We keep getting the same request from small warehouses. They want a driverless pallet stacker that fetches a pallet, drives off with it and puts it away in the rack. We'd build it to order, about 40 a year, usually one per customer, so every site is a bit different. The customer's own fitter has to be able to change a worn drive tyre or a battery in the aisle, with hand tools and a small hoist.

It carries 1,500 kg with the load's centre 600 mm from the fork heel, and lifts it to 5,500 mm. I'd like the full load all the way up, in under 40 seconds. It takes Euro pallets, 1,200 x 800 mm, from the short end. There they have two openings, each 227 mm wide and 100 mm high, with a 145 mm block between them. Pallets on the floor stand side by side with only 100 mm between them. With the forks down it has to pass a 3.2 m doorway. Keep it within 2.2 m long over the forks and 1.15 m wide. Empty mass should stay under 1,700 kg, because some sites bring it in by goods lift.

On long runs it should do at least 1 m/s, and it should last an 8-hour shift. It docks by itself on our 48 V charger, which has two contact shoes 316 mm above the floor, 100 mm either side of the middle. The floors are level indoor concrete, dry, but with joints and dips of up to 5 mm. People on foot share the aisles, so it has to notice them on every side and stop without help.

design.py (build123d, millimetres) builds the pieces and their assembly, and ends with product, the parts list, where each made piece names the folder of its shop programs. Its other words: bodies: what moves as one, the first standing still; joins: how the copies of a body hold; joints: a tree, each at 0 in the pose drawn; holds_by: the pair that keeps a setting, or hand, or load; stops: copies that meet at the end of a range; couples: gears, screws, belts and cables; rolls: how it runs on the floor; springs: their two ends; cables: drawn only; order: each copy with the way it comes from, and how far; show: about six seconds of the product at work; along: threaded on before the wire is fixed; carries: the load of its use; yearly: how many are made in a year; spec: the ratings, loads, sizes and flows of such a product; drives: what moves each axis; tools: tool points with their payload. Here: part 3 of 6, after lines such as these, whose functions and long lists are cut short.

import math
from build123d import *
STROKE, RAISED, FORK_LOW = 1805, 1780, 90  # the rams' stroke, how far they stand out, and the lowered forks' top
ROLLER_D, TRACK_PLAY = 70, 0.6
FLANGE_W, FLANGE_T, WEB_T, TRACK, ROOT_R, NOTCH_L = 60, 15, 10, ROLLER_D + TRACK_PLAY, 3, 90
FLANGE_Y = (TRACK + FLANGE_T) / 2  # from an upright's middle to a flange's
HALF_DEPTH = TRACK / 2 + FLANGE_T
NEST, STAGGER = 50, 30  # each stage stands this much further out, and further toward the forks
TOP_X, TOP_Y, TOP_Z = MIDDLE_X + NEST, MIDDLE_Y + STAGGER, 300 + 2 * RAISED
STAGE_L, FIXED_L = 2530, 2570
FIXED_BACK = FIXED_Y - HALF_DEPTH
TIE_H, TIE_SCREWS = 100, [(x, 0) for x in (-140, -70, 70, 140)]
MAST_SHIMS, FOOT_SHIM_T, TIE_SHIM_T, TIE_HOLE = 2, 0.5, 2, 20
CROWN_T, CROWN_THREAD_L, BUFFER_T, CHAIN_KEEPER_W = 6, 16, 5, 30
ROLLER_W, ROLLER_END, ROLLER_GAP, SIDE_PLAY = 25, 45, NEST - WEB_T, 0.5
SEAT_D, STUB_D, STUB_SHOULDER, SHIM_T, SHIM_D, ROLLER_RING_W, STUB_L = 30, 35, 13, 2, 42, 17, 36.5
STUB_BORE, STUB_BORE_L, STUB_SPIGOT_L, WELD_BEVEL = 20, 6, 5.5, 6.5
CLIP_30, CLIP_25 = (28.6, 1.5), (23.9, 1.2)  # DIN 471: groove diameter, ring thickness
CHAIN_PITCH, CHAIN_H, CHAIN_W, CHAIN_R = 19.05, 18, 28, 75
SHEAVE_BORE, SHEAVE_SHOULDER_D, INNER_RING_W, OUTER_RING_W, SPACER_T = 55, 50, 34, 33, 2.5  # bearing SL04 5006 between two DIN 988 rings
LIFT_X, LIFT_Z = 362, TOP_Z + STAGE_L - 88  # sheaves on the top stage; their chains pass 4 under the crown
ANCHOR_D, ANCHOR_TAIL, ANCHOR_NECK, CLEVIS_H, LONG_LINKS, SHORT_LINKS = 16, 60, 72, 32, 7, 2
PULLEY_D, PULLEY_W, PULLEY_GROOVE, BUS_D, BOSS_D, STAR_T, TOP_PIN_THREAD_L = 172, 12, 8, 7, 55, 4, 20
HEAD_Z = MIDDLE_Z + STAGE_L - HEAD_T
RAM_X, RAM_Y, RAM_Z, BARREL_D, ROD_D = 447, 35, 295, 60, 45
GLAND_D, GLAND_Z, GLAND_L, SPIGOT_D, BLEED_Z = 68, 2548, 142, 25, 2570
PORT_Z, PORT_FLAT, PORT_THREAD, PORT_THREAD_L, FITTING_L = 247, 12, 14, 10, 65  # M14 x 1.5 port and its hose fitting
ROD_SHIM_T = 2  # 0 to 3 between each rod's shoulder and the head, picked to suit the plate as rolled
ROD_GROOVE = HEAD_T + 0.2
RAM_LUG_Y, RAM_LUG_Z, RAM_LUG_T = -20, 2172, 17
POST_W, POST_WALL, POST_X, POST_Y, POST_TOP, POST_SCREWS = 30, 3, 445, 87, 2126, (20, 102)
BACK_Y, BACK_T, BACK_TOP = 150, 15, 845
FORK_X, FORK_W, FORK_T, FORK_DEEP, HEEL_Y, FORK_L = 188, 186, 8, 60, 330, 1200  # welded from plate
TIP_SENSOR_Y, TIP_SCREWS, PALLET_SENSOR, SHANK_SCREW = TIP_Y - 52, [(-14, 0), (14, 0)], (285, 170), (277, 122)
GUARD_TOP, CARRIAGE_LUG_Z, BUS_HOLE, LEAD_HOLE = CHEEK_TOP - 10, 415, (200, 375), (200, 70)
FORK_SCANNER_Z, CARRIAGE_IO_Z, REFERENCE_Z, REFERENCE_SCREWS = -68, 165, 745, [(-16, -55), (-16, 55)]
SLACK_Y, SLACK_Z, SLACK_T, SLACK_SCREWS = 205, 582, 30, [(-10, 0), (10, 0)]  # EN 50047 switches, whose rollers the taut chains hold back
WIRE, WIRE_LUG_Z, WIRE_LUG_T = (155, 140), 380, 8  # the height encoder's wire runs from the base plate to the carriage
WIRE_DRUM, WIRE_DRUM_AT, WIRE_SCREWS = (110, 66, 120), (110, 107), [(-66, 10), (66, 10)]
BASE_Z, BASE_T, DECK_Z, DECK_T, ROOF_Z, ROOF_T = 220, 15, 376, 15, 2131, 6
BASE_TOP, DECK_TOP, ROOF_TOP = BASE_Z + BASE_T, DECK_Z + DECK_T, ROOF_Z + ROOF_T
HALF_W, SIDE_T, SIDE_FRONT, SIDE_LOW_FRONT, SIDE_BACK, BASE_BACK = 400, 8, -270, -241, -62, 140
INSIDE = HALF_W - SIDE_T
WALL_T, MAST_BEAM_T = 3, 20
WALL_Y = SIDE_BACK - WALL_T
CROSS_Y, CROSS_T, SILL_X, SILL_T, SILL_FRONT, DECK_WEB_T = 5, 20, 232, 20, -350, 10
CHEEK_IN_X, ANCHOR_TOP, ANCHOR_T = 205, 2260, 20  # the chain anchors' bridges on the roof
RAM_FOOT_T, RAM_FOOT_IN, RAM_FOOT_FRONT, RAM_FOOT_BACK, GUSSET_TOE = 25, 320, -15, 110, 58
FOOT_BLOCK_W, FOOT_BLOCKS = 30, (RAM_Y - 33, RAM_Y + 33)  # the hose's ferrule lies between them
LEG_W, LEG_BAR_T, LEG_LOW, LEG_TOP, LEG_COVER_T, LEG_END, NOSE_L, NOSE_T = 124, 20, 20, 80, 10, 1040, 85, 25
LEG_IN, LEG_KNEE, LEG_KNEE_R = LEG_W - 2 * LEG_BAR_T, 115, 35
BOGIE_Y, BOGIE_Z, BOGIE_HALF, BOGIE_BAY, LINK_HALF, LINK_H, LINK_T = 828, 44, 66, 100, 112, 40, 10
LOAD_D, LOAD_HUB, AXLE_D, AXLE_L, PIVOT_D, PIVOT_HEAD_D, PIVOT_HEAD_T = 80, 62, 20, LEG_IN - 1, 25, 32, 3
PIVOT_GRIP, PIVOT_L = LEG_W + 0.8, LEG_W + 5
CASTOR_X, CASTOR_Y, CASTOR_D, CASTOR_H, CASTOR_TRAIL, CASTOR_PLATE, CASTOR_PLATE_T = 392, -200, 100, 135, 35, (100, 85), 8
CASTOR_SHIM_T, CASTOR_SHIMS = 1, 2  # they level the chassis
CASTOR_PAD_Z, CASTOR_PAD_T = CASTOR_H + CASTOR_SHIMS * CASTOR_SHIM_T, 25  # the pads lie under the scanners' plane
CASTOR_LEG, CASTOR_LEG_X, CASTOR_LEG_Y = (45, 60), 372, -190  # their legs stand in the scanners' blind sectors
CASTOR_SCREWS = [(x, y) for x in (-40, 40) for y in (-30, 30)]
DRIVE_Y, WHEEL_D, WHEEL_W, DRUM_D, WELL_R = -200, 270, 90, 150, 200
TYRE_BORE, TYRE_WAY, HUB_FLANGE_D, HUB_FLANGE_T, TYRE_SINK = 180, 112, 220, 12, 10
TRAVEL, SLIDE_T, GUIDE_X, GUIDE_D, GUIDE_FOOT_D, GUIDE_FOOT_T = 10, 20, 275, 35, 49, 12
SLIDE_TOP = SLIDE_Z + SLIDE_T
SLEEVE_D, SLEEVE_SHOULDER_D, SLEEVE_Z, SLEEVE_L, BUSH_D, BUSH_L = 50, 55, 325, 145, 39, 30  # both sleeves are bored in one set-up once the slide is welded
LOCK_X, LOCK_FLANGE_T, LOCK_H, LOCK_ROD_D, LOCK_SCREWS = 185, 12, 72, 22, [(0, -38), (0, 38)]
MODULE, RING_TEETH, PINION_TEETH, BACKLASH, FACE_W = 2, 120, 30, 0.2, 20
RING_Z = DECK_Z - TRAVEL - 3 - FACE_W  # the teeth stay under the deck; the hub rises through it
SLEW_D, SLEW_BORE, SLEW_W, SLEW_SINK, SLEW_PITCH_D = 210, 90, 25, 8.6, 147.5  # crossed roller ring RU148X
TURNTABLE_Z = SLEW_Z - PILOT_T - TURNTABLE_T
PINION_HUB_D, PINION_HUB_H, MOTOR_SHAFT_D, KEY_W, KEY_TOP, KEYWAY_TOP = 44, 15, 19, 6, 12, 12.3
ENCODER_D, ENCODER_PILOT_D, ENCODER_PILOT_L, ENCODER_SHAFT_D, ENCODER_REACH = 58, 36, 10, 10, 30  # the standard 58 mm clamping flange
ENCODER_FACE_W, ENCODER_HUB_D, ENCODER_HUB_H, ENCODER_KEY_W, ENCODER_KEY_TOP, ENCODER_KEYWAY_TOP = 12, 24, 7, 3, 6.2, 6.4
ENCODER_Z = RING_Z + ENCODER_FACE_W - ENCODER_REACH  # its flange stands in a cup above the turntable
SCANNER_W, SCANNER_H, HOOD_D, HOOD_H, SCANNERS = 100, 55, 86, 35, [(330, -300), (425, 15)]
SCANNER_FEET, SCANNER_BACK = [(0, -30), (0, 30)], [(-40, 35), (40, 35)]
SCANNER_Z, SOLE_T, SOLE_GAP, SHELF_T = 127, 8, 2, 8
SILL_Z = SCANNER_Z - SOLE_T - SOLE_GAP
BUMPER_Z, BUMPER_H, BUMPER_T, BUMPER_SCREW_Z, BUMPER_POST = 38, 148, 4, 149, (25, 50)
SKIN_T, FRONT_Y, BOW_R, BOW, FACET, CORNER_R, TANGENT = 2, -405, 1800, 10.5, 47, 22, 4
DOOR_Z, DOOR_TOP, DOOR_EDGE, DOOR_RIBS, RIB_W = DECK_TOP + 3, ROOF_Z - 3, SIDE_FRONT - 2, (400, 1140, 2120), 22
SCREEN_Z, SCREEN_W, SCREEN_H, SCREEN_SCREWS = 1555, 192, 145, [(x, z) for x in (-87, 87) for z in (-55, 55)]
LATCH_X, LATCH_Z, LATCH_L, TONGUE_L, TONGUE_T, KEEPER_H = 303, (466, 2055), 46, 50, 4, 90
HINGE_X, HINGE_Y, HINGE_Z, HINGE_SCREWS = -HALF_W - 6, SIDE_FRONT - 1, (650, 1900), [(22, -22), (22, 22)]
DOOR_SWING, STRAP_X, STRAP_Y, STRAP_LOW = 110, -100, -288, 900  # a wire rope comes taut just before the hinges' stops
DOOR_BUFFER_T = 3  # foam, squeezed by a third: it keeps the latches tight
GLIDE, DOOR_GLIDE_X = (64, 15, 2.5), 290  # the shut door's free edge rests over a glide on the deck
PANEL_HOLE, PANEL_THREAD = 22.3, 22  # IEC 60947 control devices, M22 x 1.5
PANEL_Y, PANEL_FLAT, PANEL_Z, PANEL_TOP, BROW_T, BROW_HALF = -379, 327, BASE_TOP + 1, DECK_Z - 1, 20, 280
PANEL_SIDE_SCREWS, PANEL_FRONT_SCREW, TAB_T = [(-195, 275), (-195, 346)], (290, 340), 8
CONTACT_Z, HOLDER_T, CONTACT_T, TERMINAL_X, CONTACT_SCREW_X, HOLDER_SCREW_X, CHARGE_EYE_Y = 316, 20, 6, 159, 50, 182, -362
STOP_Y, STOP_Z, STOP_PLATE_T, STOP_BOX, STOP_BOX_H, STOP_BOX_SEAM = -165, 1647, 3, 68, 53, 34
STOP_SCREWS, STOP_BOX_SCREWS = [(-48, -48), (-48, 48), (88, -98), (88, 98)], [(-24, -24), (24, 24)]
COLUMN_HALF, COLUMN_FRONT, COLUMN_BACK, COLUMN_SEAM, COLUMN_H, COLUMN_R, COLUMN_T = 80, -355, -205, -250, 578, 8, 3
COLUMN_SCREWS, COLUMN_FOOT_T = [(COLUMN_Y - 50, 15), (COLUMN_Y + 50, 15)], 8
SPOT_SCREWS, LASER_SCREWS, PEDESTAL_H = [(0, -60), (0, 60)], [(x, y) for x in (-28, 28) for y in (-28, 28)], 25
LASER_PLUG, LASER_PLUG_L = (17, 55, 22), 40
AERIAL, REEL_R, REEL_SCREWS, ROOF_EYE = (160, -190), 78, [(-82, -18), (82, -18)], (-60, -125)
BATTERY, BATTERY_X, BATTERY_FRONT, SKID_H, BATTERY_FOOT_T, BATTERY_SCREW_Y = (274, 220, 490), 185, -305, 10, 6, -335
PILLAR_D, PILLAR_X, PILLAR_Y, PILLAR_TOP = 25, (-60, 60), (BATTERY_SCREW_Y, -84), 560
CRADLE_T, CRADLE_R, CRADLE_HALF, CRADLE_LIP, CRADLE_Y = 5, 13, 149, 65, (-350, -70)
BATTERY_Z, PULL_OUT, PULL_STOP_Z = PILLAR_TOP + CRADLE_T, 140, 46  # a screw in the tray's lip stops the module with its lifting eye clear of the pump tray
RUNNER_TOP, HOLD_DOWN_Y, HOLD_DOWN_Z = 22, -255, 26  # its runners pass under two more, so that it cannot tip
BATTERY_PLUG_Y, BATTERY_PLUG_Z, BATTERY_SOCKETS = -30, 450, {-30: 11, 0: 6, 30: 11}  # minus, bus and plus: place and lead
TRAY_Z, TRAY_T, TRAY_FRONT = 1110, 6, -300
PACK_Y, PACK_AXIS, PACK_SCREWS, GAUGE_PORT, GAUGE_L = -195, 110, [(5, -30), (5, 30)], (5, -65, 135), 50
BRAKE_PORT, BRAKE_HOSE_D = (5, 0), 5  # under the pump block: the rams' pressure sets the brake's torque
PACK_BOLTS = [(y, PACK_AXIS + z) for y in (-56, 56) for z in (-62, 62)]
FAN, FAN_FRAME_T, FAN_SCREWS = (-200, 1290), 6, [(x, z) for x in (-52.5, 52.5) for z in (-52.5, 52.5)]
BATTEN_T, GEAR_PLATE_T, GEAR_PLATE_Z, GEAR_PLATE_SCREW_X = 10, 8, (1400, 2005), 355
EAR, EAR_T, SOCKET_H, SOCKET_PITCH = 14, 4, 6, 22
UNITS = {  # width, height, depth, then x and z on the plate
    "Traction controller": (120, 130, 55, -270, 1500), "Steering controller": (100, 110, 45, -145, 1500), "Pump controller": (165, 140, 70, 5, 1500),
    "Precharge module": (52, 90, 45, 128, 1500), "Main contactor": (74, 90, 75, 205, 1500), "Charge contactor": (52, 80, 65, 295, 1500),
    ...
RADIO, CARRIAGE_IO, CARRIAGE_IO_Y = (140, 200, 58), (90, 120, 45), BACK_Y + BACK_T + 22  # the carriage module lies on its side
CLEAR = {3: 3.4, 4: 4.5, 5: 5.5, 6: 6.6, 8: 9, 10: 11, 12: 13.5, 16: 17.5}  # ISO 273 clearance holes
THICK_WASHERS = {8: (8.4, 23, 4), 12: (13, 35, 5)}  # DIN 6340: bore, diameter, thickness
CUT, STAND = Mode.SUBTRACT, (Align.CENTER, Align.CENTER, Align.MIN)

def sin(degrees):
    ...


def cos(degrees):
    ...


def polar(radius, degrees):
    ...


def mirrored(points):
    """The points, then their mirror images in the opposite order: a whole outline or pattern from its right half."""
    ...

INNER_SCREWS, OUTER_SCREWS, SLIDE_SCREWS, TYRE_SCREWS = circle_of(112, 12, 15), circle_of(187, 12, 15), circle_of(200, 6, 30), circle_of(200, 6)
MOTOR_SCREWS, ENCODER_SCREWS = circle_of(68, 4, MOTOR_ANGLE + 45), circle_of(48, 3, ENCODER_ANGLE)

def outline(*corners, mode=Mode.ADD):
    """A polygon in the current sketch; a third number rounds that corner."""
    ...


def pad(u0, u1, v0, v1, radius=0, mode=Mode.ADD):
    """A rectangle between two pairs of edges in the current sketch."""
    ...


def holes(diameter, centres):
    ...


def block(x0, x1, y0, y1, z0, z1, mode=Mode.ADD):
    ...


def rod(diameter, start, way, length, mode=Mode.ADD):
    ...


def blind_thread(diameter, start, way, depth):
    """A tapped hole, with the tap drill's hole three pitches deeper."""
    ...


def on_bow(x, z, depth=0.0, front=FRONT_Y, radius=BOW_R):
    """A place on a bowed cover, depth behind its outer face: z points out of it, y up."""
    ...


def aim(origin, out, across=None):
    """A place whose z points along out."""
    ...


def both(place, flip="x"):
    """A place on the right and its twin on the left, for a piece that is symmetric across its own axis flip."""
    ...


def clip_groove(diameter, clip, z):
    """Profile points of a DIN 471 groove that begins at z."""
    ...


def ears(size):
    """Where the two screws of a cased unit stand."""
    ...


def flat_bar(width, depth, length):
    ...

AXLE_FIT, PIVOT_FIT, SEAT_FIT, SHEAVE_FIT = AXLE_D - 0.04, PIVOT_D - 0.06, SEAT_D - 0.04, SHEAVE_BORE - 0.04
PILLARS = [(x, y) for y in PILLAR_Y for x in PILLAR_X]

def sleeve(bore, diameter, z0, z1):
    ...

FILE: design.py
# ---- mast profiles; the origin is the middle of the web at the foot
def mast_profile(length, channels, stubs):
    """Rolled section with a channel on each of these sides. stubs: the side and height of each roller, where a flange is notched and the web bored."""
    with BuildPart() as upright:
        with BuildSketch():
            pad(-FLANGE_W / 2 if -1 in channels else -WEB_T / 2, FLANGE_W / 2, -HALF_DEPTH, HALF_DEPTH)
            for side in channels:
                pad(*sorted((side * WEB_T / 2, side * FLANGE_W)), -TRACK / 2, TRACK / 2, ROOT_R, CUT)
        extrude(amount=length)
        for side, z in stubs:
            end = z + side * ROLLER_END
            with BuildSketch(Plane.XZ):
                pad(*sorted((side * WEB_T / 2, side * FLANGE_W)), end - NOTCH_L, end + NOTCH_L, 8)
            extrude(amount=HALF_DEPTH, dir=(0, side, 0), mode=CUT)
            rod(STUB_BORE, (side * WEB_T / 2, side * STAGGER, z), (-side, 0, 0), STUB_BORE_L, CUT)
    return upright.part


def make_fixed_upright():
    return mast_profile(FIXED_L, [1], [(1, FIXED_L - ROLLER_END)])


def make_middle_upright():
    return mast_profile(STAGE_L, [1, -1], [(-1, ROLLER_END), (1, STAGE_L - ROLLER_END)])


def make_top_upright():
    with BuildPart() as upright:
        add(mast_profile(STAGE_L, [1, -1], [(-1, ROLLER_END)]))
        rod(SEAT_D, (-WEB_T / 2, 0, LIFT_Z - TOP_Z), (1, 0, 0), WEB_T, CUT)
        for y in (-FLANGE_Y, FLANGE_Y):
            blind_thread(6, (0, y, STAGE_L), (0, 0, -1), CROWN_THREAD_L)
    return upright.part


def left_hand(piece):
    with BuildPart() as twin:
        add(piece)
        mirror(about=Plane.YZ, mode=Mode.REPLACE)
    return twin.part


def make_left_fixed_upright():
    return left_hand(make_fixed_upright())


def make_left_top_upright():
    return left_hand(make_top_upright())


def make_roller_ring():
    low, high = STUB_SHOULDER + SHIM_T, STUB_SHOULDER + SHIM_T + ROLLER_RING_W
    with BuildPart() as ring:
        with BuildSketch(Plane.XZ):
            outline((SEAT_D / 2, low), (21, low), (21, low + 4), (25, low + 8.5), (21, high - 4), (21, high), (SEAT_D / 2, high))
        revolve(axis=Axis.Z)
    return ring.part


def make_mast_roller():
    """Its face takes the side thrust against the next stage's web."""
    low, high = ROLLER_GAP - SIDE_PLAY - ROLLER_W, ROLLER_GAP - SIDE_PLAY
    with BuildPart() as roller:
        with BuildSketch(Plane.XZ):
            outline((21.1, low), (ROLLER_D / 2, low, 1), (ROLLER_D / 2, high, 4), (21.1, high), (21.1, low + 13.55), (25.1, low + 9), (21.1, low + 4.45))
        revolve(axis=Axis.Z)
    return roller.part


def make_sheave_inner_ring():
    half = INNER_RING_W / 2
    with BuildPart() as ring:
        with BuildSketch(Plane.XZ):
            outline((SEAT_D / 2, -half), (19.5, -half), (19.5, -12), (23, -12), (23, 12), (19.5, 12), (19.5, half), (SEAT_D / 2, half))
        revolve(axis=Axis.Z)
    return ring.part


def make_sheave_outer_ring():
    half = OUTER_RING_W / 2
    with BuildPart() as ring:
        with BuildSketch(Plane.XZ):
            outline((19.7, -half), (SHEAVE_BORE / 2, -half), (SHEAVE_BORE / 2, half), (19.7, half), (19.7, 12.1), (23.05, 12.1), (23.05, -12.1), (19.7, -12.1))
        revolve(axis=Axis.Z)
    return ring.part


def make_guide_bush():
    return sleeve(GUIDE_D, BUSH_D, 0, BUSH_L)


def make_slewing_outer_ring():
    race, middle = SLEW_PITCH_D / 2 + 0.2, SLEW_W / 2
    with BuildPart() as ring:
        with BuildSketch(Plane.XZ):
            outline((race, 0), (SLEW_D / 2, 0), (SLEW_D / 2, SLEW_W), (race, SLEW_W), (race, middle + 6.9), (race + 6.9, middle), (race, middle - 6.9))
        revolve(axis=Axis.Z)
        with Locations(*(Plane(origin=p, z_dir=(0, 0, -1)) for p in OUTER_SCREWS)):
            CounterBoreHole(CLEAR[8] / 2, 7, SLEW_SINK)
    return ring.part


def make_slewing_inner_ring():
    race, middle, top = SLEW_PITCH_D / 2, SLEW_W / 2, SLEW_W
    with BuildPart() as ring:
        with BuildSketch(Plane.XZ):
            outline((SLEW_BORE / 2, 0), (race, 0), (race, middle - 7), (race + 7, middle), (race, middle + 7), (race, top), (SLEW_BORE / 2, top))
        revolve(axis=Axis.Z)
        with Locations(*((*p, top) for p in INNER_SCREWS)):
            CounterBoreHole(CLEAR[8] / 2, 7, SLEW_SINK)
    return ring.part


# ---- drive unit; the origin is the wheel's middle
ARM_X, ARM_HALF, DRIVE_TOP, THREAD_L = (50, 85), 72, TURNTABLE_Z - WHEEL_D / 2, 18
CHANNEL_Z = TURNTABLE_Z - 12  # the leads run in through the housing's top at this height
BRAKE_INLET = (ARM_X[1] + 24, -40, 70)


def make_drive_housing():
    with BuildPart() as housing:
        with BuildSketch(Plane.YZ.offset(ARM_X[0])):
            Circle(ARM_HALF)
            pad(-ARM_HALF, ARM_HALF, 0, DRIVE_TOP)
        extrude(amount=ARM_X[1] - ARM_X[0])
        with BuildSketch(Plane.XY.offset(DRIVE_TOP)):
            Circle(ARM_HALF - 1)
            pad(0, ARM_X[0], 1 - ARM_HALF, ARM_HALF - 1)
        extrude(amount=WHEEL_D / 2 + 8 - DRIVE_TOP)
        rod(DRUM_D - 0.2, (-WHEEL_W / 2 - 1, 0, 0), (1, 0, 0), WHEEL_W + 2)  # the gear drum that the hub runs on
        rod(DRUM_D + 10, (WHEEL_W / 2 + 0.3, 0, 0), (1, 0, 0), ARM_X[0] - WHEEL_W / 2 - 0.3)
        with BuildSketch(Plane.XY.offset(DRIVE_TOP)):
            pad(-90, 90, -8, 8)
            pad(-8, 8, -90, 90)
            Circle(38)
        extrude(amount=-20, mode=CUT)
        for x, y in INNER_SCREWS:
            rod(8, (x, y, DRIVE_TOP), (0, 0, -1), THREAD_L, CUT)
    return housing.part


def make_traction_motor():
    face = -WHEEL_W / 2 - 1
    with BuildPart() as motor:
        rod(DRUM_D + 10, (face, 0, 0), (-1, 0, 0), 8)
        rod(138, (face, 0, 0), (-1, 0, 0), 118)
        chamfer(motor.edges().group_by(Axis.X)[0], 6)
        block(-128, -78, -28, 28, 50, 80)  # terminal box
    return motor.part


def make_traction_brake():
    with BuildPart() as brake:
        rod(128, (ARM_X[1], 0, 0), (1, 0, 0), 48)
        chamfer(brake.edges().group_by(Axis.X)[-1], 4)
        rod(10, (ARM_X[1] + 24, -60, 0), (0, -1, 0), 40)  # hand release
        rod(14, BRAKE_INLET, (0, 0, -1), 30)  # the booster's hose coupling
    return brake.part


def make_traction_encoder():
    with BuildPart() as encoder:
        rod(58, (ARM_X[1] + 48, 0, 0), (1, 0, 0), 36)
        rod(14, (ARM_X[1] + 66, 0, 0), (0, 0, 1), 40)
    return encoder.part


def tyred_wheel(diameter, width, bore, hub_d, hub_w):
    with BuildPart() as wheel:
        Cylinder(diameter / 2, width)
        chamfer(wheel.edges().filter_by(GeomType.CIRCLE), width / 15)
        with Locations((0, 0, width / 2), (0, 0, -width / 2)):
            Cylinder(0.41 * diameter, 3, mode=CUT)
        Cylinder(hub_d / 2, hub_w)
        Hole(bore / 2)
    return wheel.part


def make_wheel_hub():
    half, seat = WHEEL_W / 2, TYRE_BORE / 2 - 0.03
    with BuildPart() as hub:
        with BuildSketch(Plane.XZ):
            outline((DRUM_D / 2, -half), (seat - 1, -half), (seat, 1 - half), (seat, half - HUB_FLANGE_T), (HUB_FLANGE_D / 2, half - HUB_FLANGE_T), (HUB_FLANGE_D / 2, half), (DRUM_D / 2, half))
        revolve(axis=Axis.Z)
        with Locations(*TYRE_SCREWS):
            Hole(8 / 2)
    return hub.part


def make_drive_wheel():
    """A tyre on its steel band, whose bore passes over the motor."""
    with BuildPart() as tyre:
        Cylinder(WHEEL_D / 2, WHEEL_W)
        chamfer(tyre.edges().filter_by(GeomType.CIRCLE), 6)
        Hole(TYRE_BORE / 2)
        rod(HUB_FLANGE_D + 1, (0, 0, WHEEL_W / 2), (0, 0, -1), HUB_FLANGE_T, CUT)
        with Locations(*(Plane(origin=(*p, -WHEEL_W / 2), z_dir=(0, 0, -1)) for p in TYRE_SCREWS)):
            CounterBoreHole(CLEAR[8] / 2, 7, TYRE_SINK)
    return tyre.part


def make_load_wheel():
    return tyred_wheel(LOAD_D, LOAD_HUB - 2, AXLE_D, 32, LOAD_HUB)


PINION_LOW = RING_Z - PINION_HUB_H - TURNTABLE_Z  # the pinion's hub begins this high above the motor's flange
ROTOR_SOCKET_DROP = 20


def make_steering_motor():
    with BuildPart() as motor:
        with BuildSketch(Plane.XZ):
            outline((0, -238), (34, -238), (38, -234), (38, -112), (40, -110), (40, 0), (25, 0), (25, PINION_LOW - 2), (10.05, PINION_LOW - 2),
                    (10.05, -10), (14.1, -10), (14.1, -20.1), (0, -20.1))
        revolve(axis=Axis.Z)
        rod(16, (-30, 0, CHANNEL_Z - TURNTABLE_Z), (-1, 0, 0), 16)  # sockets for its power and its own encoder
        rod(10, (-30, 0, CHANNEL_Z - TURNTABLE_Z - ROTOR_SOCKET_DROP), (-1, 0, 0), 16)
        for x, y in MOTOR_SCREWS:
            rod(6, (x, y, 0), (0, 0, -1), 14, CUT)
    return motor.part


def make_steering_shaft():
    with BuildPart() as shaft:
        with BuildSketch(Plane.XZ):
            top, r = PINION_LOW + PINION_HUB_H + FACE_W, MOTOR_SHAFT_D / 2 - 0.01
            outline((0, -20), (14, -20), (14, -10.1), (10, -10.1), (10, PINION_LOW), (r, PINION_LOW), (r, top - 1), (r - 1, top), (0, top))
        revolve(axis=Axis.Z)
        block(0, KEY_TOP, 0.01 - KEY_W / 2, KEY_W / 2 - 0.01, PINION_LOW + 2, PINION_LOW + 32)
    return shaft.part


def make_steering_encoder():
    with BuildPart() as encoder:
        with BuildSketch(Plane.XZ):
            r = ENCODER_D / 2
            outline((0, -55), (r - 2, -55), (r, -53), (r, 0), (ENCODER_PILOT_D / 2, 0), (ENCODER_PILOT_D / 2, ENCODER_PILOT_L), (5.05, ENCODER_PILOT_L),
                    (5.05, -5), (9.1, -5), (9.1, -12.1), (0, -12.1))
        revolve(axis=Axis.Z)
        rod(14, (20, 0, CHANNEL_Z - ENCODER_Z), (1, 0, 0), 18)  # socket
        for x, y in ENCODER_SCREWS:
            rod(4, (x, y, 0), (0, 0, -1), 8, CUT)
    return encoder.part


def make_encoder_shaft():
    r = ENCODER_SHAFT_D / 2 - 0.01
    with BuildPart() as shaft:
        with BuildSketch(Plane.XZ):
            outline((0, -12), (9, -12), (9, -5.1), (r, -5.1), (r, ENCODER_REACH - 0.5), (r - 0.5, ENCODER_REACH), (0, ENCODER_REACH))
        revolve(axis=Axis.Z)
        block(0, ENCODER_KEY_TOP, 0.01 - ENCODER_KEY_W / 2, ENCODER_KEY_W / 2 - 0.01, ENCODER_REACH - 18, ENCODER_REACH - 2)
    return shaft.part


LIMIT_REACH, LIMIT_TAIL = SLIDE_TOP - RING_Z - FACE_W - 3, 15


def make_limit_switch():
    """Inductive, M12: it reaches through the deck, and sees the steel pinion arrive."""
    with BuildPart() as switch:
        rod(12, (0, 0, -LIMIT_REACH), (0, 0, 1), LIMIT_REACH + LIMIT_TAIL)
        with BuildSketch():
            RegularPolygon(8.5, 6, major_radius=False)
        extrude(amount=4)
    return switch.part


LOCK_PISTON, LOCK_PLUG = (30, 40), (0, -21, LOCK_H + 20)


def make_lock_cylinder():
    """z = 0 is the slide's top; the valve's coil stands on its head."""
    with BuildPart() as cylinder:
        with BuildSketch():
            RectangleRounded(56, 100, 12)
            holes(CLEAR[10], LOCK_SCREWS)
        extrude(amount=LOCK_FLANGE_T)
        Cylinder(27, LOCK_H, align=STAND)
        Cylinder(15, LOCK_H + 38, align=STAND)
        rod(14, LOCK_PLUG, (0, 1, 0), 10)
        rod(LOCK_ROD_D + 0.1, (0, 0, 0), (0, 0, 1), LOCK_PISTON[0], CUT)
        rod(40.1, (0, 0, LOCK_PISTON[0] - TRAVEL - 2), (0, 0, 1), LOCK_PISTON[1] - LOCK_PISTON[0] + 2 * TRAVEL + 4, CUT)
    return cylinder.part


def make_lock_rod():
    seat = DECK_TOP - SLIDE_TOP
    with BuildPart() as piston:
        with BuildSketch(Plane.XZ):
            outline((0, seat), (LOCK_ROD_D / 2 - 1, seat), (LOCK_ROD_D / 2, seat + 1), (LOCK_ROD_D / 2, LOCK_PISTON[0]),
                    (20, LOCK_PISTON[0]), (20, LOCK_PISTON[1]), (0, LOCK_PISTON[1]))
        revolve(axis=Axis.Z)
    return piston.part


# ---- castors; the origin is the middle of the seat
CASTOR_AXLE = (0, CASTOR_TRAIL, CASTOR_D / 2 - CASTOR_H)


def make_castor_plate():
    with BuildPart() as plate:
        with BuildSketch():
            RectangleRounded(*CASTOR_PLATE, 8)
            holes(CLEAR[8], CASTOR_SCREWS)
        extrude(amount=-CASTOR_PLATE_T)
        rod(30, (0, 0, 0), (0, 0, -1), 24)
        rod(46, (0, 0, -18), (0, 0, -1), 6)
    return plate.part


def make_castor_fork():
    with BuildPart() as fork:
        with BuildSketch(Plane.YZ):
            outline((-20, -26), (20, -26), (CASTOR_TRAIL + 20, CASTOR_AXLE[2] - 18, 14), (CASTOR_TRAIL - 26, CASTOR_AXLE[2] - 18, 14))
        extrude(amount=32, both=True)
        block(-26.2, 26.2, -60, 90, -CASTOR_H, -30, CUT)
        rod(76, (0, 0, -CASTOR_PLATE_T - 0.1), (0, 0, -1), 21.9)
        rod(30.2, (0, 0, 0), (0, 0, -1), 20, CUT)
        rod(46.2, (0, 0, -17.9), (0, 0, -1), 6.2, CUT)
        rod(19.9, (-30, *CASTOR_AXLE[1:]), (1, 0, 0), 60)
    return fork.part


def make_castor_wheel():
    return tyred_wheel(CASTOR_D, 50, 20, 34, 52)


# ---- hydraulics; a ram's origin is its seat
COLLAR_TOP, COLLAR_L, RAM_FLOOR = GLAND_Z - RAM_Z - (STROKE - RAISED), 20, 35


def make_ram_barrel():
    gland = GLAND_Z - RAM_Z
    with BuildPart() as barrel:
        with BuildSketch(Plane.XZ):
            outline((0, PORT_Z - RAM_Z - 12), (15, PORT_Z - RAM_Z - 12), (15, 0), (BARREL_D / 2, 0), (BARREL_D / 2, gland), (GLAND_D / 2, gland), (GLAND_D / 2, gland + GLAND_L - 4),
                    (GLAND_D / 2 - 4, gland + GLAND_L), (ROD_D / 2 + 0.05, gland + GLAND_L), (ROD_D / 2 + 0.05, gland), (25, gland), (25, RAM_FLOOR), (0, RAM_FLOOR))
        revolve(axis=Axis.Z)
        block(-20, -PORT_FLAT, -20, 20, PORT_Z - RAM_Z - 12, PORT_Z - RAM_Z + 13, CUT)  # the port's sealing face
        rod(PORT_THREAD, (-PORT_FLAT, 0, PORT_Z - RAM_Z), (1, 0, 0), PORT_THREAD_L + 2, CUT)
        rod(14, (*polar(30, 225), BLEED_Z - RAM_Z), (*polar(1, 225), 0), 12)  # bleed screw
        with BuildSketch(Plane.XY.offset(RAM_LUG_Z - RAM_Z)):  # welded lug
            x, y = HALF_W - RAM_X, RAM_LUG_Y - RAM_Y
            outline((x, y - 18), (x + RAM_LUG_T, y - 18), (x + RAM_LUG_T, y + 22), (-16, -22), (-27, 5), (x, -10))
        extrude(amount=20, both=True)
        with BuildSketch(Plane.YZ.offset(x)):
            with Locations((y, RAM_LUG_Z - RAM_Z)):
                SlotOverall(15, CLEAR[8], rotation=90)
        extrude(amount=RAM_LUG_T, mode=CUT)
    return barrel.part


def make_left_ram_barrel():
    return left_hand(make_ram_barrel())


def make_hose_fitting():
    """Adapter, swivel nut and ferrule; z = 0 is the port's face. Both hexagons lie outside the base plate, where a spanner reaches them."""
    with BuildPart() as fitting:
        rod(PORT_THREAD, (0, 0, -PORT_THREAD_L), (0, 0, 1), PORT_THREAD_L + FITTING_L)
        for z, length in ((0, 8), (13, 15)):
            with BuildSketch(Plane.XY.offset(z)):
                RegularPolygon(19 / 2, 6, major_radius=False)
            extrude(amount=length)
        rod(19, (0, 0, FITTING_L), (0, 0, -1), 28)
    return fitting.part


def make_ram_rod():
    """Drawn with the head plate's underside at z = 0. The collar stops it under the gland, its foot on the barrel's floor."""
    collar, foot, spigot = COLLAR_TOP + RAM_Z - HEAD_Z, RAM_FLOOR + RAISED + RAM_Z - HEAD_Z, SPIGOT_D - 0.2
    with BuildPart() as plunger:
        with BuildSketch(Plane.XZ):
            outline((0, foot), (ROD_D / 2, foot), (ROD_D / 2, collar - COLLAR_L), (24.9, collar - COLLAR_L), (24.9, collar), (ROD_D / 2, collar), (ROD_D / 2, -ROD_SHIM_T), (spigot / 2, -ROD_SHIM_T),
                    *clip_groove(spigot, CLIP_25, ROD_GROOVE), (spigot / 2, ROD_GROOVE + 3.5), (spigot / 2 - 1.5, ROD_GROOVE + 5), (0, ROD_GROOVE + 5))
        revolve(axis=Axis.Z)
    return plunger.part


def make_pump_block():
    with BuildPart() as manifold:
        block(-30, 40, -65, 65, 0, PACK_AXIS + 72)
        for x in (-12, 22):
            rod(24, (x, -65, 70), (0, -1, 0), 12)  # G 3/8 ports
            rod(32, (x, 0, PACK_AXIS + 70), (0, 0, 1), 55)  # coils of the holding and lowering valves
        rod(PORT_THREAD, GAUGE_PORT, (0, 1, 0), PORT_THREAD_L + 2, CUT)
        rod(PORT_THREAD, (*BRAKE_PORT, 0), (0, 0, 1), PORT_THREAD_L + 2, CUT)
        for x, y in PACK_SCREWS:
            rod(10, (x, y, 0), (0, 0, 1), 20, CUT)
        for y, z in PACK_BOLTS:
            rod(CLEAR[8], (-30, y, z), (1, 0, 0), 70, CUT)
    return manifold.part


def make_pressure_sensor():
    with BuildPart() as sensor:
        rod(PORT_THREAD, (0, 0, -PORT_THREAD_L), (0, 0, 1), PORT_THREAD_L + GAUGE_L)
        rod(21, (0, 0, 0), (0, 0, 1), GAUGE_L - 10)
        with BuildSketch():
            RegularPolygon(22 / 2, 6, major_radius=False)
        extrude(amount=8)
    return sensor.part


SWIVEL_L = 50


def make_hose_swivel():
    """It lets the brake's hose turn with the steering. Drawn in one piece"""
    with BuildPart() as swivel:
        rod(PORT_THREAD, (0, 0, -PORT_THREAD_L), (0, 0, 1), PORT_THREAD_L)
        with BuildSketch():
            RegularPolygon(19 / 2, 6, major_radius=False)
        extrude(amount=20)
        rod(17, (0, 0, 20), (0, 0, 1), 14)
        rod(9, (0, 0, 0), (0, 0, 1), SWIVEL_L)
    return swivel.part


def make_pump_motor():
    with BuildPart() as motor:
        rod(150, (-30, 0, PACK_AXIS), (-1, 0, 0), 270)
        chamfer(motor.edges().group_by(Axis.X)[0], 12)
        block(-150, -70, -35, 35, PACK_AXIS + 60, PACK_AXIS + 100)
        block(-38, -30, -65, 65, PACK_AXIS - 72, PACK_AXIS + 72)
        for y, z in PACK_BOLTS:
            rod(CLEAR[8], (-38, y, z), (1, 0, 0), 8, CUT)
    return motor.part


def make_oil_tank():
    with BuildPart() as tank:
        rod(210, (40, 0, PACK_AXIS), (1, 0, 0), 290)
        fillet(tank.edges().group_by(Axis.X)[-1], 20)
        rod(44, (110, 0, PACK_AXIS), (0, 0, 1), 130)  # filler and breather
        for y, z in PACK_BOLTS:
            rod(8, (40, y, z), (1, 0, 0), 16, CUT)
    return tank.part


def chain_reach(links):
    return ANCHOR_NECK + CLEVIS_H + links * CHAIN_PITCH


def make_chain_end(links):
    """Anchor bolt, clevis and the first links of a leaf chain; z = 0 is the face of its lug."""
    with BuildPart() as end:
        rod(ANCHOR_D, (0, 0, -ANCHOR_TAIL), (0, 0, 1), ANCHOR_TAIL + ANCHOR_NECK)
        block(-CHAIN_W / 2, CHAIN_W / 2, -11, 11, ANCHOR_NECK, ANCHOR_NECK + CLEVIS_H)
        block(-CHAIN_W / 2 + 2, CHAIN_W / 2 - 2, -6, 6, ANCHOR_NECK, chain_reach(links))
        with BuildSketch(Plane.YZ):
            with Locations(*((0, chain_reach(k + 1) - CHAIN_H / 2 - 0.5) for k in range(links))):
                Circle(CHAIN_H / 2)
        extrude(amount=CHAIN_W / 2, both=True)
    return end.part


def make_buffer():
    return flat_bar(70, 50, BUFFER_T)


def make_glide():
    return flat_bar(*GLIDE)


# ---- electrics
def make_battery():
    """One module; y = 0 is its front, z = 0 the tray."""
    (width, depth, height), guide, screw_y = BATTERY, CRADLE_HALF - CRADLE_T - 1, BATTERY_SCREW_Y - BATTERY_FRONT
    with BuildPart() as battery:
        block(-width / 2, width / 2, 0, depth, SKID_H, SKID_H + height)
        fillet(battery.edges().filter_by(Axis.Z), 6)
        block(-guide, guide, 8, depth - 8, SKID_H + 2, RUNNER_TOP)  # runners between the tray's lips
        block(-guide, guide, screw_y + PULL_OUT + 3, depth - 8, PULL_STOP_Z - 8, PULL_STOP_Z + 8)  # lugs that meet the stop screw
        for x0, x1 in ((-130, -95), (95, 130)):
            block(x0, x1, 4, depth - 4, 0, SKID_H)
        for x in PILLAR_X:
            block(x - 18, x + 18, screw_y - 12, 20, 0, BATTERY_FOOT_T)
            block(x - 18, x + 18, 0, 20, 0, SKID_H)
            rod(CLEAR[8], (x, screw_y, 0), (0, 0, 1), BATTERY_FOOT_T, CUT)
        with BuildSketch(Plane.XY.offset(150)):  # handle
            pad(-45, 45, -38, 4, 10)
            pad(-35, 35, -28, 0, mode=CUT)
        extrude(amount=12)
        with BuildSketch(Plane.XZ.offset(-depth / 2)):  # lifting eye
            with Locations((0, SKID_H + height + 15)):
                Circle(18)
                Circle(10, mode=CUT)
        extrude(amount=4, both=True)
        block(-45, 45, BATTERY_PLUG_Y - 12, 0, BATTERY_PLUG_Z - 60, BATTERY_PLUG_Z)
        for x, d in BATTERY_SOCKETS.items():
            socket(d, (x, BATTERY_PLUG_Y, BATTERY_PLUG_Z), (0, 0, 1))
    return battery.part


def socket(d, at, way):
    """A socket for a lead of diameter d on the current part: a shroud with a key."""
    with BuildSketch(Plane(origin=at, z_dir=way)) as shroud:
        Circle(d / 2 + 4)
        Circle(d / 2 + 2.5, mode=CUT)
        pad(-1, 1, d / 2 + 1, d / 2 + 3)
    extrude(shroud.sketch, amount=SOCKET_H)


def socket_place(width, k):
    """Where a cased unit's socket number k stands; the rows fill from the middle outward."""
    across = int((width - 8) // SOCKET_PITCH)
    row, column = divmod(k, across)
    return (column - (across - 1) / 2) * SOCKET_PITCH, (-1) ** row * (row // 2 + 0.5) * SOCKET_PITCH


def make_cased_unit(size, leads=(), screw=5):
    """A unit with two ears on z = 0, and on its front a keyed socket for each of its leads."""
    width, height, depth = size[:3]
    with BuildPart() as unit:
        Box(width, height, depth - SOCKET_H, align=STAND)
        chamfer(unit.edges().group_by(Axis.Z)[-1], 2)
        Box(min(width, 40), height + 2 * EAR + 2, EAR_T, align=STAND)
        with Locations(*ears(size)):
            Hole(CLEAR[screw] / 2)
        for k, d in enumerate(leads):
            socket(d, (*socket_place(width, k), depth - SOCKET_H), (0, 0, 1))
    return unit.part

def make_control_unit(name):
    return make_cased_unit(UNITS[name], LEADS[name])


def make_radio():
    """Its sockets are on its back, in the column's hand hole."""
    with BuildPart() as radio:
        add(make_cased_unit(RADIO, screw=3))
        for x in (0, 20):
            socket(6, (x, 0, 0), (0, 0, -1))
    return radio.part


def make_carriage_module():
    with BuildPart() as module:
        add(make_cased_unit(CARRIAGE_IO))
        for k in range(-2, 3):
            for way in (1, -1):
                socket(BUS_D, (way * CARRIAGE_IO[0] / 2, k * SOCKET_PITCH, CARRIAGE_IO_Y - BACK_Y - BACK_T), (way, 0, 0))
    return module.part


def make_fan():
    with BuildPart() as fan:
        with BuildSketch():
            RectangleRounded(120, 120, 6)
            holes(114, [(0, 0)])
            holes(CLEAR[4], FAN_SCREWS)
            Circle(22)
            with PolarLocations(38, 7):
                Rectangle(42, 7)
        extrude(amount=25)
    return fan.part


def make_safety_scanner():
    """Its socket, its back threads and its blind 85 degrees face +y."""
    half = SCANNER_W / 2
    with BuildPart() as scanner:
        Box(SCANNER_W, SCANNER_W, SCANNER_H, align=STAND)
        fillet(scanner.edges().filter_by(Axis.Z), 5)
        with BuildSketch(Plane.XZ):  # the window widens upward
            outline((0, SCANNER_H), (31, SCANNER_H), (HOOD_D / 2, SCANNER_H + HOOD_H - 7), (HOOD_D / 2, SCANNER_H + HOOD_H, 3), (0, SCANNER_H + HOOD_H))
        revolve(axis=Axis.Z)
        rod(16, (0, half, 27), (0, 1, 0), 6)  # M12 socket
        for x, y in SCANNER_FEET:
            rod(5, (x, y, 0), (0, 0, 1), 10, CUT)
        for x, z in SCANNER_BACK:
            rod(5, (x, half, z), (0, -1, 0), 10, CUT)
    return scanner.part


def make_tip_sensor():
    with BuildPart() as sensor:
        with BuildSketch():
            RectangleRounded(40, 44, 4)
            holes(CLEAR[5], TIP_SCREWS)
        extrude(amount=14)
        rod(11, (0, 0, 7), (0, -1, 0), 28)
    return sensor.part


def make_reference_switch():
    """Its head senses the top stage's rungs 6 mm away; z points away from the plate."""
    with BuildPart() as switch:
        block(-26, 8, -80, 80, 0, 8)
        block(-6, 45, -75, 25, 0, 14)
        rod(9, (20, -75, 7), (0, -1, 0), 100)
        rod(13, (20, -170, 7), (0, -1, 0), 45)
        with Locations(*REFERENCE_SCREWS):
            Hole(CLEAR[5] / 2)
    return switch.part


SLACK_ROLLER_D, SLACK_GLAND = 17.5, 64
SLACK_ROLLER = (TOP_Y + CHAIN_R + (CHAIN_H + SLACK_ROLLER_D) / 2 - SLACK_Y, CARRIAGE_LUG_Z + chain_reach(LONG_LINKS - 1) - CHAIN_H / 2 - 0.5 - SLACK_Z)


def make_slack_switch():
    """z = 0 is the cheek, y is up."""
    with BuildPart() as switch:
        block(-15.5, 15.5, -52, 8, 0, SLACK_T)
        block(-12, 12, 8, 30, 0, SLACK_T)
        rod(16, (0, -SLACK_GLAND, SLACK_T / 2), (0, 1, 0), 12)
        with BuildSketch(Plane.XY.offset(SLACK_T)):
            SlotCenterPoint(((SLACK_ROLLER[0]) / 2, (SLACK_ROLLER[1] + 20) / 2), SLACK_ROLLER, 10)
        extrude(amount=4)
        rod(6, (*SLACK_ROLLER, SLACK_T), (0, 0, -1), 4)
        rod(SLACK_ROLLER_D, (*SLACK_ROLLER, SLACK_T - 2), (0, 0, -1), 14)
        with Locations(*SLACK_SCREWS):
            Hole(CLEAR[4] / 2)
    return switch.part


def make_left_slack_switch():
    return left_hand(make_slack_switch())


def make_docking_sensor():
    with BuildPart() as sensor:
        Box(40, 30, 7, align=STAND)
        rod(12, (0, 0, 0), (0, 0, -1), HOLDER_T + 4)
    return sensor.part


BARREL_L = 30  # of the M22 panel devices


def panel_device(*front, length=BARREL_L):
    """A device with an M22 barrel behind z = 0, and this profile in front."""
    with BuildPart() as device:
        with BuildSketch(Plane.XZ):
            outline((0, -length), (PANEL_THREAD / 2, -length), (PANEL_THREAD / 2, 0), *front)
        revolve(axis=Axis.Z)
    return device.part


def make_stop_collar():
    return panel_device((30, 0), (30, 3), (16, 6), (15, 14), (0, 14))


def make_stop_button():
    with BuildPart() as button:
        with BuildSketch(Plane.XZ):
            outline((0, 0), (9, 0), (9, 7), (18, 8), (18, 24, 8), (0, 24))
        revolve(axis=Axis.Z)
    return button.part


def make_stop_box():
    with BuildPart() as box:
        Box(STOP_BOX, STOP_BOX, STOP_BOX_H, align=STAND)
        fillet(box.edges().filter_by(Axis.Z), 5)
        chamfer(box.edges().group_by(Axis.Z)[-1], 1.5)
        with BuildSketch(Plane.XY.offset(STOP_BOX_SEAM)):  # the lid's seam
            Rectangle(STOP_BOX, STOP_BOX)
            RectangleRounded(STOP_BOX - 2, STOP_BOX - 2, 4, mode=CUT)
        extrude(amount=1, mode=CUT)
        for x, y in mirrored(STOP_BOX_SCREWS):
            rod(4, (x, y, 0), (0, 0, 1), 10, CUT)
    return box.part


def make_stop_disc():
    with BuildPart() as disc:
        Cylinder(29, 2, align=STAND)
        Cylinder(15, 10, align=STAND)
    return disc.part


def make_key_switch():
    with BuildPart() as switch:
        add(panel_device((15, 0), (15, 9), (9, 11), (0, 11)))
        block(-1.2, 1.2, -11, 11, 11, 36)
    return switch.part


def make_reset_button():
    return panel_device((16, 0), (16, 10), (11, 12), (11, 20, 3), (0, 20))


def make_sounder():
    return panel_device((41, 0), (41, 14), (30, 34, 25), (0, 38))


def make_beacon():
    return panel_device((34, 0), (34, 12), (25, 30, 20), (0, 34))


def make_aerial():
    return panel_device((15, 0), (8, 6), (8, 22), (22, 36, 10), (22, 80, 10), (8, 98), (5, 265), (8, 268), (8, 292, 3), (0, 292))


def make_latch_housing():
    with BuildPart() as housing:
        add(panel_device((20, 0), (20, 3), (15, 7), (0, 7), length=LATCH_L - 0.2))
        Hole(6.1)
        rod(18.2, (0, 0, 1), (0, 0, 1), 8, CUT)
    return housing.part


def make_latch_spindle():
    with BuildPart() as spindle:
        rod(12, (0, 0, -LATCH_L), (0, 0, 1), LATCH_L + 2)
        rod(18, (0, 0, 1.1), (0, 0, 1), 2)
        block(-4, 4, -4, 4, 0.2 - LATCH_L - TONGUE_T, 7)  # square for the tongue and for the key
        rod(6, (0, 0, -LATCH_L - TONGUE_T), (0, 0, 1), 12, CUT)
    return spindle.part


def make_latch_tongue():
    """Its ramps draw the door onto its buffer."""
    with BuildPart() as tongue:
        with BuildSketch(Plane.YZ.offset(-11)):
            outline(*mirrored([(10, -TONGUE_T), (10, -1.5), (6, 0)]))
        extrude(amount=TONGUE_L + 11)
        block(-4.15, 4.15, -4.15, 4.15, -TONGUE_T, 0, CUT)
    return tongue.part


def make_door_buffer():
    return flat_bar(SIDE_T, DOOR_BUFFER_T, DOOR_TOP - DOOR_Z)


def make_frame_leaf():
    with BuildPart() as leaf:
        block(3, 6, 0, 34, -40, 40)
        rod(12.4, (0, 0, -20.2), (0, 0, 1), 40.4, CUT)
        block(0, 7, -1, 6.5, -20.2, 20.2, CUT)
        for z in (-40, 20.2):
            rod(12, (0, 0, z), (0, 0, 1), 19.8)
            with BuildSketch(Plane.XY.offset(z).rotated((0, 0, -DOOR_SWING))):  # the open door stops on these lugs
                pad(-3, 3, -14, 0)
            extrude(amount=19.8)
        rod(5.9, (0, 0, -40), (0, 0, 1), 80)
        for y, z in HINGE_SCREWS:
            rod(CLEAR[6], (0, y, z), (1, 0, 0), 6, CUT)
    return leaf.part


def make_door_leaf():
    with BuildPart() as leaf:
        block(3, 6, -26, -6.5, -40, 40)
        block(3, 6, -7, 0, -20, 20)
        rod(12, (0, 0, -20), (0, 0, 1), 40)
        Hole(3)
    return leaf.part


def make_screen():
    with BuildPart() as screen:
        with BuildSketch():
            RectangleRounded(SCREEN_W, SCREEN_H, 5)
        extrude(amount=10)
        block(18 - SCREEN_W / 2, SCREEN_W / 2 - 18, 11 - SCREEN_H / 2, SCREEN_H / 2 - 11, -36, 0)
        block(-76, 76, -50, 50, 8, 10, CUT)
        for x, y in SCREEN_SCREWS:
            rod(4, (x, y, 0), (0, 0, 1), 8, CUT)
    return screen.part


def make_screen_glass():
    return flat_bar(152, 100, 1.5)


def make_corner_light():
    with BuildPart() as light:
        with BuildSketch(Plane.XZ):
            outline(*mirrored([(34, 0), (31, 3)]))
        extrude(amount=(DOOR_TOP - DOOR_Z) / 2 - 1, both=True)
    return light.part


def make_navigation_laser():
    with BuildPart() as laser:
        with BuildSketch(Plane.XY.offset(40)):
            RectangleRounded(100, 104, 26)
        with BuildSketch(Plane.XY.offset(68)):
            RectangleRounded(72, 72, 30)
        loft()
        with BuildSketch():
            RectangleRounded(96, 100, 24)
        extrude(amount=40)
        Cylinder(26, 112, align=STAND)
        rod(68, (0, 0, 112), (0, 0, 1), 11)
        for x, y in LASER_SCREWS:
            rod(5, (x, y, 0), (0, 0, 1), 10, CUT)
    return laser.part


def make_laser_window():
    return sleeve(52, 62, 68, 112)


def make_light_ring():
    with BuildPart() as ring:
        with BuildSketch(Plane.XY.offset(13)):
            RectangleRounded(106, 110, 28)
            RectangleRounded(96, 100, 24, mode=CUT)
        extrude(amount=27)
    return ring.part


def make_laser_plug():
    with BuildPart() as plug:
        rod(15, LASER_PLUG, (0, 1, 0), 16)
        rod(12, LASER_PLUG, (0, 1, 0), LASER_PLUG_L)
    return plug.part


SPOT_FACE = Plane(origin=(0, -18, 58), x_dir=(1, 0, 0), z_dir=(0, -sin(40), cos(40)))  # the lens looks at the floor ahead


def make_spot_mount():
    with BuildPart() as mount:
        Box(104, 155, 16, align=STAND)
        for x, y in SPOT_SCREWS:
            rod(5, (x, y, 0), (0, 0, 1), 10, CUT)
    return mount.part


def make_spot_lamp():
    with BuildPart() as lamp:
        with BuildSketch(SPOT_FACE):
            RectangleRounded(84, 82, 12)
        extrude(amount=-62)
        split(bisect_by=Plane.XY.offset(16))
    return lamp.part


def make_spot_lens():
    with BuildPart() as lens:
        with BuildSketch(SPOT_FACE):
            RectangleRounded(74, 72, 9)
        extrude(amount=2)
    return lens.part


def make_cable_reel():
    with BuildPart() as reel:
        block(-92, 92, -26, -2, 0, 6)
        block(-30, 30, -26, 12, 0, 60)
        rod(2 * REEL_R - 12, (0, -26, 88), (0, 1, 0), 38)
        block(-REEL_R - 8, -40, -10, 10, 76, 100)  # the cable's mouth
        with Locations(*REEL_SCREWS):
            Cylinder(CLEAR[6] / 2, 14, mode=CUT)
    return reel.part


WIRE_MOUTH, WIRE_PLUG = WIRE_DRUM[2] + 12, (30, -WIRE_DRUM[1] / 2, 55)


def make_height_encoder():
    with BuildPart() as encoder:
        Box(*WIRE_DRUM, align=STAND)
        fillet(encoder.edges().filter_by(Axis.Y).group_by(Axis.Z)[-1], 8)
        block(-74, 74, -5, 25, 0, 5)
        rod(8, (WIRE[0] - WIRE_DRUM_AT[0], WIRE[1] - WIRE_DRUM_AT[1], WIRE_MOUTH), (0, 0, -1), 60)
        socket(6, WIRE_PLUG, (0, -1, 0))
        with Locations(*WIRE_SCREWS):
            Hole(CLEAR[6] / 2)
    return encoder.part


SPLITTER_L = 62


def make_cable_splitter():
    """z runs away from the cheek that it is screwed to; y runs up and down."""
    with BuildPart() as splitter:
        block(-19, 32, -12, 12, 0, SPLITTER_L)
        Hole(CLEAR[6] / 2)
    return splitter.part


# ================================================================ where each copy stands, what joins it, and when it goes in
PLACES, BODIES, WHERE, JOINS = {}, {"frame": []}, {}, []
RIGHT, LEFT, REAR, FRONT, UP, DOWN = (1, 0, 0), (-1, 0, 0), (0, 1, 0), (0, -1, 0), (0, 0, 1), (0, 0, -1)  # the cabinet is the front


def fit(piece, body, *places):
    """Enters copies of a piece, right before left, and gives their names. body: one for all, or one for each."""
    names = []
    for k, place in enumerate(places):
        PLACES.setdefault(piece, []).append(place)
        names.append(f"{piece}-{len(PLACES[piece])}")
        BODIES.setdefault(body if isinstance(body, str) else body[k], []).append(names[-1])
        WHERE[names[-1]] = place
    return names


def join(kind, first, *others):
    """Joins copies to those on their own side; a single copy, to all."""
    for second in others:
        JOINS.extend([a, b, kind] for i, a in enumerate(first) for k, b in enumerate(second) if min(len(first), len(second)) == 1 or i % 2 == k % 2)


def pairs(places, flip="y"):
    return [twin for place in places for twin in both(place, flip)]


def on(place, points, z=0.0, under=False):
    """Places at points of a face that lies z along another place's axis; under turns them round."""
    return [place * Pos(u, v, z) * Rot(180 * under, 0, 0) for u, v in points]


def sides(name):
    return [f"right {name}", f"left {name}"]


def put(names, way=UP, travel=100):
    return [{"put": names, "from": list(way), "travel": travel}]


def put_both(names, way, travel=100):
    return put(names[0::2], way, travel) + put(names[1::2], (-way[0], *way[1:]), travel)


def drive(names, travel=50, sense=1):
    """Each goes in along its own axis."""
    ways = {}
    for name in names:
        ways.setdefault(tuple(round(sense * v, 4) + 0.0 for v in Plane(WHERE[name]).z_dir), []).append(name)
    return [step for way, some in ways.items() for step in put(some, way, travel)]


def group(name, steps, way=UP, travel=100):
    return [{"group": name, "steps": steps}, *put([f"@{name}"], way, travel)]


def washered(d, length, *places):
    """Cap screws on thick washers, in the frame; gives the washers and the screws."""
    return fit(f"Thick washer M{d}", "frame", *places), fit(f"Screw M{d}x{length}", "frame", *(place * Pos(0, 0, THICK_WASHERS[d][2]) for place in places))


def for_side(k, way):
    return (-way[0] if k else way[0], *way[1:])


# ---- chassis: MAG fillet welds, coated after welding
base = fit("Base plate", "frame", Pos(0, 0, BASE_Z + BASE_T / 2))
cross = fit("Cross plate", "frame", Pos(0, CROSS_Y + CROSS_T / 2, 0))
leg_tie = fit("Leg tie", "frame", Pos(0, LEG_KNEE - CROSS_T, 0))
sills = fit("Sill", "frame", *both(Pos(SILL_X, 0, 0)))
bumper_posts = fit("Bumper post", "frame", *both(Pos(SILL_X, SILL_FRONT, BUMPER_SCREW_Z), "z"))
shelves = fit("Scanner shelf", "frame", *pairs([Pos(x, y, SILL_Z - SHELF_T / 2) for x, y in SCANNERS], "z"))
leg_bars = fit("Leg bar", "frame", *pairs([Pos(FORK_X + way * (LEG_W - LEG_BAR_T) / 2, 0, 0) for way in (-1, 1)], "x"))
leg_covers = fit("Leg cover", "frame", *both(Pos(FORK_X, 0, LEG_TOP - LEG_COVER_T / 2)))
leg_soles = fit("Leg sole", "frame", *both(Pos(FORK_X, 0, LEG_LOW + LEG_COVER_T / 2)))
leg_caps = fit("Leg cap", "frame", *both(Pos(FORK_X, 0, LEG_TOP - LEG_COVER_T / 2)))
leg_noses = fit("Leg nose", "frame", *both(Pos(FORK_X, LEG_END, LEG_TOP - NOSE_T / 2)))
castor_legs = fit("Castor leg", "frame", *both(Pos(CASTOR_LEG_X, CASTOR_LEG_Y, CASTOR_PAD_Z + CASTOR_PAD_T)))
castor_pads = fit("Castor pad", "frame", *both(Pos(CASTOR_X, CASTOR_Y, CASTOR_PAD_Z)))
deck_webs = fit("Deck web", "frame", *both(Pos(SILL_X, 0, 0)))
gear_guard = fit("Gear guard", "frame", Pos(0, 0, BASE_TOP))
deck = fit("Deck", "frame", Pos(0, 0, DECK_Z + DECK_T / 2))
panel_lugs = fit("Panel lug", "frame", *both(Pos(PANEL_FRONT_SCREW[0], PANEL_Y + SKIN_T + 4, PANEL_FRONT_SCREW[1])))
side_plates = fit("Side plate", "frame", Pos(HALF_W - SIDE_T / 2, 0, 0)) + fit("Hinge side plate", "frame", Pos(SIDE_T / 2 - HALF_W, 0, 0))
foot_blocks = fit("Foot block", "frame", *pairs([aim((RAM_FOOT_IN, y, (BASE_TOP + RAM_Z - RAM_FOOT_T) / 2), RIGHT, UP) for y in FOOT_BLOCKS]))
ram_feet = fit("Ram foot", "frame", *both(Pos(0, 0, RAM_Z - RAM_FOOT_T / 2), "z"))
posts = fit("Guard post", "frame", *both(Pos(POST_X, POST_Y, RAM_Z), "y"))
collars = fit("Ram collar", "frame", *both(Pos(0, 0, POST_TOP + 3), "z"))
pillars = fit("Battery pillar", "frame", *pairs([Pos(BATTERY_X + x, y, DECK_TOP) for x, y in PILLARS]))
back_wall = fit("Back wall", "frame", Pos(0, WALL_Y + WALL_T / 2, 0))
tray = fit("Pump tray", "frame", Pos(0, 0, TRAY_Z + TRAY_T / 2))
battens = fit("Batten", "frame", *(Pos(0, WALL_Y - BATTEN_T / 2, z) for z in GEAR_PLATE_Z))
fan_frame = fit("Fan frame", "frame", aim((FAN[0], WALL_Y, FAN[1]), FRONT, RIGHT))
mast_beam = fit("Mast beam", "frame", Pos(0, FIXED_BACK - FLANGE_T - MAST_SHIMS * TIE_SHIM_T - MAST_BEAM_T / 2, ROOF_Z - TIE_H / 2))
roof_beam = fit("Roof beam", "frame", aim((-INSIDE, -165, ROOF_Z - 35), RIGHT, UP))
roof = fit("Roof", "frame", Pos(0, 0, ROOF_Z + ROOF_T / 2))
anchor_cheeks = fit("Anchor cheek", "frame", *both(Pos(CHEEK_IN_X + 5, 0, 0)))
anchor_bridges = fit("Anchor bridge", "frame", *both(Pos(0, 0, ANCHOR_TOP - ANCHOR_T / 2), "z"))
column_feet = fit("Column foot", "frame", *both(Pos(COLUMN_HALF - COLUMN_T - COLUMN_FOOT_T / 2, 0, ROOF_TOP)))
keepers = fit("Latch keeper", "frame", *(on_bow(LATCH_X, z).location * Pos(TONGUE_L - 1, 0, 0.1 - LATCH_L) for z in (DECK_TOP + KEEPER_H / 2, ROOF_Z - KEEPER_H / 2)))
join("weld", base, cross, leg_tie, sills, leg_bars, castor_legs, deck_webs, gear_guard, side_plates, foot_blocks)
join("weld", castor_legs, castor_pads)
join("weld", cross, sills, leg_bars, shelves[2:])
join("weld", sills, bumper_posts, shelves[:2])
join("weld", leg_bars, leg_covers, leg_soles, leg_caps, leg_noses)
join("weld", leg_tie, leg_bars[:2])
join("weld", deck, deck_webs, panel_lugs, side_plates, pillars, back_wall, keepers[:1])
join("weld", side_plates, ram_feet, collars, back_wall, tray, mast_beam, roof_beam, roof, anchor_bridges)
join("weld", ram_feet, foot_blocks, posts)
join("weld", posts, collars)
join("weld", back_wall, tray, battens, fan_frame, mast_beam)
join("weld", roof, roof_beam, anchor_cheeks, column_feet, keepers[1:])
join("weld", anchor_cheeks, anchor_bridges)
CHASSIS = [
    *put(base), *put(cross, DOWN, 250),
    *(step for k in (0, 1) for step in group(sides("leg")[k], [
        *put([leg_bars[k]]), *put([leg_soles[k], leg_covers[k], leg_caps[k]], for_side(k, RIGHT)), *put([leg_bars[k + 2]], for_side(k, RIGHT)), *put([leg_noses[k]], REAR)], REAR, 200)),
    *put(leg_tie, REAR, 1100), *put(sills + castor_legs, DOWN, 250), *put(castor_pads, DOWN, 200), *put(bumper_posts, FRONT), *put(shelves[:2], DOWN, 150), *put_both(shelves[2:], RIGHT, 200),
    *put(deck_webs + foot_blocks, UP, 150),
    *put(gear_guard, UP, 150), *put(deck), *put(panel_lugs, FRONT), *put(pillars + keepers[:1]), *put(ram_feet, REAR, 200), *put_both(side_plates, RIGHT), *put(posts, REAR), *put_both(collars, RIGHT),
    *put(back_wall, UP, 1900), *put(tray + battens + fan_frame, FRONT, 400), *put(mast_beam + roof_beam, UP, 300), *put(roof, UP, 200), *put(keepers[1:], FRONT),
    *put(anchor_cheeks + column_feet, UP, 150), *put(anchor_bridges)]

# ---- running gear
links = fit("Bogie link", sides("bogie") * 2, *pairs([Pos(FORK_X + way * (AXLE_L - LINK_T) / 2, BOGIE_Y, BOGIE_Z) for way in (-1, 1)], "x"))
LOAD_WHEELS = [name for end in ("inner", "outer") for name in sides(f"{end} load wheel")]
axles = fit("Wheel axle", sides("bogie") * 2, *pairs([aim((FORK_X - AXLE_L / 2, BOGIE_Y + way * BOGIE_HALF, LOAD_D / 2), RIGHT, UP) for way in (-1, 1)]))
load_wheels = fit("Load wheel", LOAD_WHEELS, *(WHERE[axle] * Pos(0, 0, AXLE_L / 2) for axle in axles))
pivots = fit("Bogie pivot", "frame", *both(aim((FORK_X + LEG_W / 2, BOGIE_Y, BOGIE_Z), LEFT, UP), "y"))
pivot_clips = fit("Circlip 25", "frame", *(WHERE[pivot] * Pos(0, 0, PIVOT_GRIP + 0.05) for pivot in pivots))
pivot_screws = fit("Set screw M8x20", "frame", *(WHERE[bar] * Pos(0, BOGIE_Y, BOGIE_Z + PIVOT_FIT / 2 + 20) for bar in leg_bars))
CASTORS = both(Pos(CASTOR_X, CASTOR_Y, CASTOR_H))
castor_shims = fit("Castor shim", "frame", *(place * Pos(0, 0, k * CASTOR_SHIM_T) for k in reversed(range(CASTOR_SHIMS)) for place in CASTORS))
castor_plates = fit("Castor plate", "frame", *CASTORS)
castor_forks = fit("Castor fork", sides("castor"), *CASTORS)
castor_wheels = fit("Castor wheel", sides("castor wheel"), *(place * aim(CASTOR_AXLE, RIGHT) for place in CASTORS))
castor_screws = fit("Screw M8x25", "frame", *(p for place in CASTORS for p in on(place, CASTOR_SCREWS, -CASTOR_PLATE_T, under=True)))
join("snap", pivots, pivot_clips)
RUNNING_GEAR = [
    *(step for k in (0, 1) for step in group(sides("bogie")[k], [
        *put([links[k]]), *drive(axles[k::2]), *drive(load_wheels[k::2]), *put([links[k + 2]], for_side(k, RIGHT))], DOWN)),
    *drive(pivots, 140, -1), *drive(pivot_clips, 20), *drive(pivot_screws, 30), *(step for k in range(CASTOR_SHIMS) for step in put(castor_shims[2 * k:2 * k + 2], DOWN, 180)),
    *(step for k in (0, 1) for step in put([castor_plates[k], castor_forks[k], castor_wheels[k]], DOWN, 230)), *drive(castor_screws, 220)]

# ---- drive unit: the ring gear is fast to the sprung slide, and the steering motor rides round it
HUB, AXIS = Pos(0, DRIVE_Y, WHEEL_D / 2), Pos(0, DRIVE_Y, 0)
